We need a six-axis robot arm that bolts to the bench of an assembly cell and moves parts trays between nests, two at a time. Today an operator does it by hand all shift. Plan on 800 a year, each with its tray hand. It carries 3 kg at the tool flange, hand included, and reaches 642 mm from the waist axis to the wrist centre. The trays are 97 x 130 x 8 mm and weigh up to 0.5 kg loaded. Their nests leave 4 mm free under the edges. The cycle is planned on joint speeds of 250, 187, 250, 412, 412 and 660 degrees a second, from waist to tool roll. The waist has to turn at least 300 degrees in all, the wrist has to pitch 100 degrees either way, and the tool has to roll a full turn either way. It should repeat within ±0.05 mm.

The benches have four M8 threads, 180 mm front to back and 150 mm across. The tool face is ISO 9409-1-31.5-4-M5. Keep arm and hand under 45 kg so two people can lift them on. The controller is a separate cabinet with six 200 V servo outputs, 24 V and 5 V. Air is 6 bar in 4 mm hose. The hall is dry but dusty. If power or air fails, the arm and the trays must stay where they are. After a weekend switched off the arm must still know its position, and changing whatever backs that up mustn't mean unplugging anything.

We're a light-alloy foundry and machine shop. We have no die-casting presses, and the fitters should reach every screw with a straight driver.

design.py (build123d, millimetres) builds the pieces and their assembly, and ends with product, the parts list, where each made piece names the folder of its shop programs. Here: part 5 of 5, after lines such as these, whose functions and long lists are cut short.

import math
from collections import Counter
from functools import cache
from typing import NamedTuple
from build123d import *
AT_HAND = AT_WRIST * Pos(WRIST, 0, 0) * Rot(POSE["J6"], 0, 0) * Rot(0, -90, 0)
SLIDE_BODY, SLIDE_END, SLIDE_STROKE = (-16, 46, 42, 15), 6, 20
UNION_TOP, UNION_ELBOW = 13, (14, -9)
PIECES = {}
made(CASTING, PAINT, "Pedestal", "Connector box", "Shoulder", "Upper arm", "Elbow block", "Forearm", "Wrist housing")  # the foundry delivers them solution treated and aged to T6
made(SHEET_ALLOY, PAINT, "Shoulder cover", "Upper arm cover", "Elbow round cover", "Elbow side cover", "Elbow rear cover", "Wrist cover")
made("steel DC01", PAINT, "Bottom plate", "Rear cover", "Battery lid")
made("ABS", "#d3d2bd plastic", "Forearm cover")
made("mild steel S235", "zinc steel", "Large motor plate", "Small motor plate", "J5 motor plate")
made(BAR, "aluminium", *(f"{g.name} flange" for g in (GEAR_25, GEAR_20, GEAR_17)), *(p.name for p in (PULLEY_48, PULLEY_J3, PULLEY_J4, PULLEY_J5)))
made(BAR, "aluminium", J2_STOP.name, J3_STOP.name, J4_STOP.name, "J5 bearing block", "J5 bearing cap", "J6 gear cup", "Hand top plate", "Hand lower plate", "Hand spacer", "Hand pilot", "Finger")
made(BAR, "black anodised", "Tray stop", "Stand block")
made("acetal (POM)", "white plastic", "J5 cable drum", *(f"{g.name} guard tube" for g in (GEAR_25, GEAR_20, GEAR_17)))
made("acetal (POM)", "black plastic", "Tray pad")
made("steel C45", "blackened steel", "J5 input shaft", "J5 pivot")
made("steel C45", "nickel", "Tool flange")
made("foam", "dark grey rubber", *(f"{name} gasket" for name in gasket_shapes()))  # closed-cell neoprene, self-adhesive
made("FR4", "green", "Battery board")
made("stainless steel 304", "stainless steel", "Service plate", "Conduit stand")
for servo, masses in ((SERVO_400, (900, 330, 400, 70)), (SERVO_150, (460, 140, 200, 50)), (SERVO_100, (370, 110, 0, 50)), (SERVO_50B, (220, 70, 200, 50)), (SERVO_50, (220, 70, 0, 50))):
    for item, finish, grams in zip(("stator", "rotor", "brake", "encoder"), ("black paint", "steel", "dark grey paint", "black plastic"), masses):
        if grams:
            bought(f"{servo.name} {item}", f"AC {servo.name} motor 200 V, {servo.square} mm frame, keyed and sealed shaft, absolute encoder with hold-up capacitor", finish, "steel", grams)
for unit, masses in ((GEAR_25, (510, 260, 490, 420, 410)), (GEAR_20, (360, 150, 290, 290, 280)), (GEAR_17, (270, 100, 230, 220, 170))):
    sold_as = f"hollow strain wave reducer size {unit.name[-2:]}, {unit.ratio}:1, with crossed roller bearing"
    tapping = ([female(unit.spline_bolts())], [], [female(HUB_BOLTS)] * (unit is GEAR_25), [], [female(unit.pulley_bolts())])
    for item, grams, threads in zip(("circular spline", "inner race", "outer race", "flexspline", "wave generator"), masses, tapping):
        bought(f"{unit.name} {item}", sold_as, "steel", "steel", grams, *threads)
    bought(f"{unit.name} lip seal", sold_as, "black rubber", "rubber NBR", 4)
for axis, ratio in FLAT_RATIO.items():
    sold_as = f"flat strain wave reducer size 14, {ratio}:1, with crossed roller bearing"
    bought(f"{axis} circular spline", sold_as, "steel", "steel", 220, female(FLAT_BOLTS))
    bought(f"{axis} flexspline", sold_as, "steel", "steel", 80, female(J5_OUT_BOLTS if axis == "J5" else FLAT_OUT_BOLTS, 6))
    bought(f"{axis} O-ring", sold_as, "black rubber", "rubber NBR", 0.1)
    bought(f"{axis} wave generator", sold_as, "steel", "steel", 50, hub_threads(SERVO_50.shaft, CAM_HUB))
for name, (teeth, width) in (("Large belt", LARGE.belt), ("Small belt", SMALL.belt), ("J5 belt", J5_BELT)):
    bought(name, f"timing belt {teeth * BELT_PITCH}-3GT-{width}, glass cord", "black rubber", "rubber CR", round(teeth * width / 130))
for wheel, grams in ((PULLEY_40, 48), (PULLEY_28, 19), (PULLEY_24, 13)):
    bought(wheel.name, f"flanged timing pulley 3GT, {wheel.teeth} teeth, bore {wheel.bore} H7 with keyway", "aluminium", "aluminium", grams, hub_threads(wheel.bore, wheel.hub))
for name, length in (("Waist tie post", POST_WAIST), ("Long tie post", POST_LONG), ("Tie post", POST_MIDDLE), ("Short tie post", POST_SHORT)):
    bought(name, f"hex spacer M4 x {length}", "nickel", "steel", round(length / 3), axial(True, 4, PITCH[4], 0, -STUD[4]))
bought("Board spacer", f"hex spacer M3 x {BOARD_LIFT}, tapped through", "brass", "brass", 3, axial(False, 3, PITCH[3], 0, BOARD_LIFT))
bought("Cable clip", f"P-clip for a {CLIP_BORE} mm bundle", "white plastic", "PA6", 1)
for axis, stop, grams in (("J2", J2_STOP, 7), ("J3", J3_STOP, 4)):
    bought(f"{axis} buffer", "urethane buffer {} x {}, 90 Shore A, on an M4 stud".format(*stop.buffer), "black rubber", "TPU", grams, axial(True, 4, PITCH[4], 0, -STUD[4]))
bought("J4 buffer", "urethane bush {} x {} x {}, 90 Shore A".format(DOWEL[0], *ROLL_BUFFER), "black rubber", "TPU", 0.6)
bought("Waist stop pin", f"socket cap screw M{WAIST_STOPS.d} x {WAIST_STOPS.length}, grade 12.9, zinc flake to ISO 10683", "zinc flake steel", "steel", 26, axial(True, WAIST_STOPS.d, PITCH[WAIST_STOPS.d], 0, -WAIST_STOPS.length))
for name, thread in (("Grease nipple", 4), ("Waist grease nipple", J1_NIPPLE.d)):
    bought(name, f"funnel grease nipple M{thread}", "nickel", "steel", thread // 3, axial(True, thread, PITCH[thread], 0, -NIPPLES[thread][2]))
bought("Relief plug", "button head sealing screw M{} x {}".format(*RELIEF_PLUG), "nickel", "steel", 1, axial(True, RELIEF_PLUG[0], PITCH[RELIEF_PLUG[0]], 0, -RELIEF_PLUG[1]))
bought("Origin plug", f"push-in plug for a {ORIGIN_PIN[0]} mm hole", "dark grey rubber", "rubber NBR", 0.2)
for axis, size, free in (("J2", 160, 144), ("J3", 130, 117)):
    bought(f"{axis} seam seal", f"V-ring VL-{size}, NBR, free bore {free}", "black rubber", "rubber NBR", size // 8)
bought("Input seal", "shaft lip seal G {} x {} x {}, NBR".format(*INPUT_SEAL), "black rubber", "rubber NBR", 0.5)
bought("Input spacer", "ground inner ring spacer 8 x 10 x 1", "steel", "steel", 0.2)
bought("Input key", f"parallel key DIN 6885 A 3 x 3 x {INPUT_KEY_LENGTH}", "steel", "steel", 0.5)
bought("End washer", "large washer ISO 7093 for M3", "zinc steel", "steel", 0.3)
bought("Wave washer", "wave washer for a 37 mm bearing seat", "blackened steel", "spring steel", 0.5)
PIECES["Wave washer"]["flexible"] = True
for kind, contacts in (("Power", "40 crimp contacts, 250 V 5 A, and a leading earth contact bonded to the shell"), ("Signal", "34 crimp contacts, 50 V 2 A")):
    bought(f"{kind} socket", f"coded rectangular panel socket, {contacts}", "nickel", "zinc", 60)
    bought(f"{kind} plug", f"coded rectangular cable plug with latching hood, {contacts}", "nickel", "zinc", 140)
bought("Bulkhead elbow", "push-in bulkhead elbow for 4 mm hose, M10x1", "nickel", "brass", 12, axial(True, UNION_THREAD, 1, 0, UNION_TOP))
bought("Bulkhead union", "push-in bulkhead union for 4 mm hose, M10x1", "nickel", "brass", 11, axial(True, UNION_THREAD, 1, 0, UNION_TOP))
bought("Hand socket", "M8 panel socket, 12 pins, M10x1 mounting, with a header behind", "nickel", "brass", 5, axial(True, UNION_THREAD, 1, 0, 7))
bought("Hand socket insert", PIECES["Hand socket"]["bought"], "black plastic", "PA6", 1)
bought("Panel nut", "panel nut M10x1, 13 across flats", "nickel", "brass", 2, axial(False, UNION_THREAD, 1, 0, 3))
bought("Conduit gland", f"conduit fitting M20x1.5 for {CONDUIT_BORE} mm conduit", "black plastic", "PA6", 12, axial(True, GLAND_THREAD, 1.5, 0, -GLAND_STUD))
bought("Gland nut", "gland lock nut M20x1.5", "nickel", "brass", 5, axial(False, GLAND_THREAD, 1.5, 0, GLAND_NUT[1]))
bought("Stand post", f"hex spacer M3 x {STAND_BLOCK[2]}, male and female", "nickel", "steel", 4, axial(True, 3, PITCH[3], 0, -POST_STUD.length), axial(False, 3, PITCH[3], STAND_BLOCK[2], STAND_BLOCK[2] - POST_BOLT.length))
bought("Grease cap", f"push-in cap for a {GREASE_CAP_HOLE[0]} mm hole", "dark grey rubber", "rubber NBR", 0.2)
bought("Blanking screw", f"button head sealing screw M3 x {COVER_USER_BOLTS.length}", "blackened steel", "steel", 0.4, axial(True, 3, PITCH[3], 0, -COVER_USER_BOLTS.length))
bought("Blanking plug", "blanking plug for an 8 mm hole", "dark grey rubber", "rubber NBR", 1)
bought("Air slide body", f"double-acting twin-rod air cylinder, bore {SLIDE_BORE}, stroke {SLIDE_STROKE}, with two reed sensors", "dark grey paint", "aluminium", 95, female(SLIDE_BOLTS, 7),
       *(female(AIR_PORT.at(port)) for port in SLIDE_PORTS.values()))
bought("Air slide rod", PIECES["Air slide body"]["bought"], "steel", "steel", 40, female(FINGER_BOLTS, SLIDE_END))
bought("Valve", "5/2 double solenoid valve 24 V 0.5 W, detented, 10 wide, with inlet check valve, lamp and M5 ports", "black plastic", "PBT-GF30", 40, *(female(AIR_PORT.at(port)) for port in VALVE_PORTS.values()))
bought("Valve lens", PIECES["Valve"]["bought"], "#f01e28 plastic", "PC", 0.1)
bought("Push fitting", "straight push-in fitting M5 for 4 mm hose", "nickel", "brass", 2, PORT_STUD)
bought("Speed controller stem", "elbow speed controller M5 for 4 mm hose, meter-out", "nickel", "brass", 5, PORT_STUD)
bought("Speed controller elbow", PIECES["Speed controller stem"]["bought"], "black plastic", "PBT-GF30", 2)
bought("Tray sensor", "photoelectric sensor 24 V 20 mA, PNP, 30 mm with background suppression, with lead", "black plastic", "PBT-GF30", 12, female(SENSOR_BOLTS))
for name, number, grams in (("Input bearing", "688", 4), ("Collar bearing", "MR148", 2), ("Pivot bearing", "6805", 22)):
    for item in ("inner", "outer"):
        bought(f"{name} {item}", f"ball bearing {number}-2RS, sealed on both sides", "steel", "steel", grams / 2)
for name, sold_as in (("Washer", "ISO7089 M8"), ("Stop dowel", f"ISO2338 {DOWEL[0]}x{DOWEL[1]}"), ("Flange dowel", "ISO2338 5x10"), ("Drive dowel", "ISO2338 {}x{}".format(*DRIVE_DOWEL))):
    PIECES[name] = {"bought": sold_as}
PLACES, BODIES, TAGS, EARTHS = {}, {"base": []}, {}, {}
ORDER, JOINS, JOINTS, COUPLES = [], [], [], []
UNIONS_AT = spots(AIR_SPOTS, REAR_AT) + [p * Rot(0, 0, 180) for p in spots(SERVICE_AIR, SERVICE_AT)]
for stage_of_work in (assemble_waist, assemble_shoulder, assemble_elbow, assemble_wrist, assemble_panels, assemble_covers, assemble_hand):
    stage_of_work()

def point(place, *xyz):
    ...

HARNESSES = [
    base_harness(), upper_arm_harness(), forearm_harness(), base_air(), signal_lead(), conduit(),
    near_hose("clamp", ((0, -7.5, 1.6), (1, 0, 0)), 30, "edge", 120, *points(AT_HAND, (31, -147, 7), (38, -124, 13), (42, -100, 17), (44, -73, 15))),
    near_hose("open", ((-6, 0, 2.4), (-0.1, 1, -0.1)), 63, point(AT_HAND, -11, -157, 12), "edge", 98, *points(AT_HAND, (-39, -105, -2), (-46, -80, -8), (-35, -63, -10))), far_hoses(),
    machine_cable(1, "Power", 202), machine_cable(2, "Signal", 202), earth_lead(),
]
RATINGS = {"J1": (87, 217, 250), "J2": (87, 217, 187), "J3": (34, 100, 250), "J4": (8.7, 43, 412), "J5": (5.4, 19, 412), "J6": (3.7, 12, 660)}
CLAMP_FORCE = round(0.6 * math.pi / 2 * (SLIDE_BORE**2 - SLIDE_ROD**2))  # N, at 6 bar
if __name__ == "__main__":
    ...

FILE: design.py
    product = {
        "name": "Six-axis bench robot with a double tray hand",
        "yearly": 800,
        "pieces": PIECES,
        "bodies": BODIES,
        "joins": JOINS,
        "joints": JOINTS,
        "couples": COUPLES,
        "stops": [{"joint": f"finger {k}", "at": at, "between": [f"Air slide rod-{k}", f"Air slide body-{k}"]} for k in (1, 2) for at in (0, SLIDE_STROKE)],
        "drives": [{"joint": axis, "by": [TAGS[axis]["stator"], TAGS[axis]["rotor"]], "rated": rated, "peak": peak, "speed": speed, "brake": bool(TAGS[axis]["motor"].brake)}
                   for axis, (rated, peak, speed) in RATINGS.items()]
        + [{"joint": f"finger {k}", "by": [f"Air slide body-{k}", f"Air slide rod-{k}"], "rated": CLAMP_FORCE, "peak": CLAMP_FORCE, "speed": 100} for k in (1, 2)],
        "tools": [{"on": "Tool flange-1", "at": AT_HAND.position, "payload_kg": 3}],
        "harnesses": HARNESSES,
        "order": ORDER,
        "show": [
            {"move": {"J1": -70, "J2": 85, "J3": -25, "J5": -60, "finger 1": SLIDE_STROKE, "finger 2": SLIDE_STROKE}, "seconds": 1.4},
            {"move": {"J2": 102, "J3": -25, "J5": -77}, "seconds": 0.6},
            {"move": {"finger 1": 0, "finger 2": 0}, "seconds": 0.3},
            {"move": {"J1": -130, "J2": 60, "J3": -60, "J4": 35, "J5": -30, "J6": -40}, "seconds": 1.3},
            {"move": {"J1": -175, "J2": 97, "J3": -20, "J4": 0, "J5": -77, "J6": 25}, "seconds": 1.2},
            {"move": {"finger 1": SLIDE_STROKE, "finger 2": SLIDE_STROKE}, "seconds": 0.3},
            {"move": {"J1": 0, "J2": 0, "J3": 0, "J5": 0, "J6": 0, "finger 1": 0, "finger 2": 0}, "seconds": 1.9},
        ],
        "stands": False,
        "part_of": "assembly cell, on whose bench it is bolted",
        "mounted": ["Pedestal-1", *TAGS["bench bolts"]],
        "spec": {
            "grams": 38500,  # the arm's 37 kg, and an estimated 1.5 kg for the hand and plugs
            "mates": [["Tool flange-1", "PCD 31.5"]],
            "flows": [{"of": "air", "bar": 6, "in": point(UNIONS_AT[k], 0, 0, UNION_TOP - 1), "out": point(UNIONS_AT[k + 2], 0, 0, UNION_TOP - 1), "bore": 2} for k in (0, 1)],
        },
    }
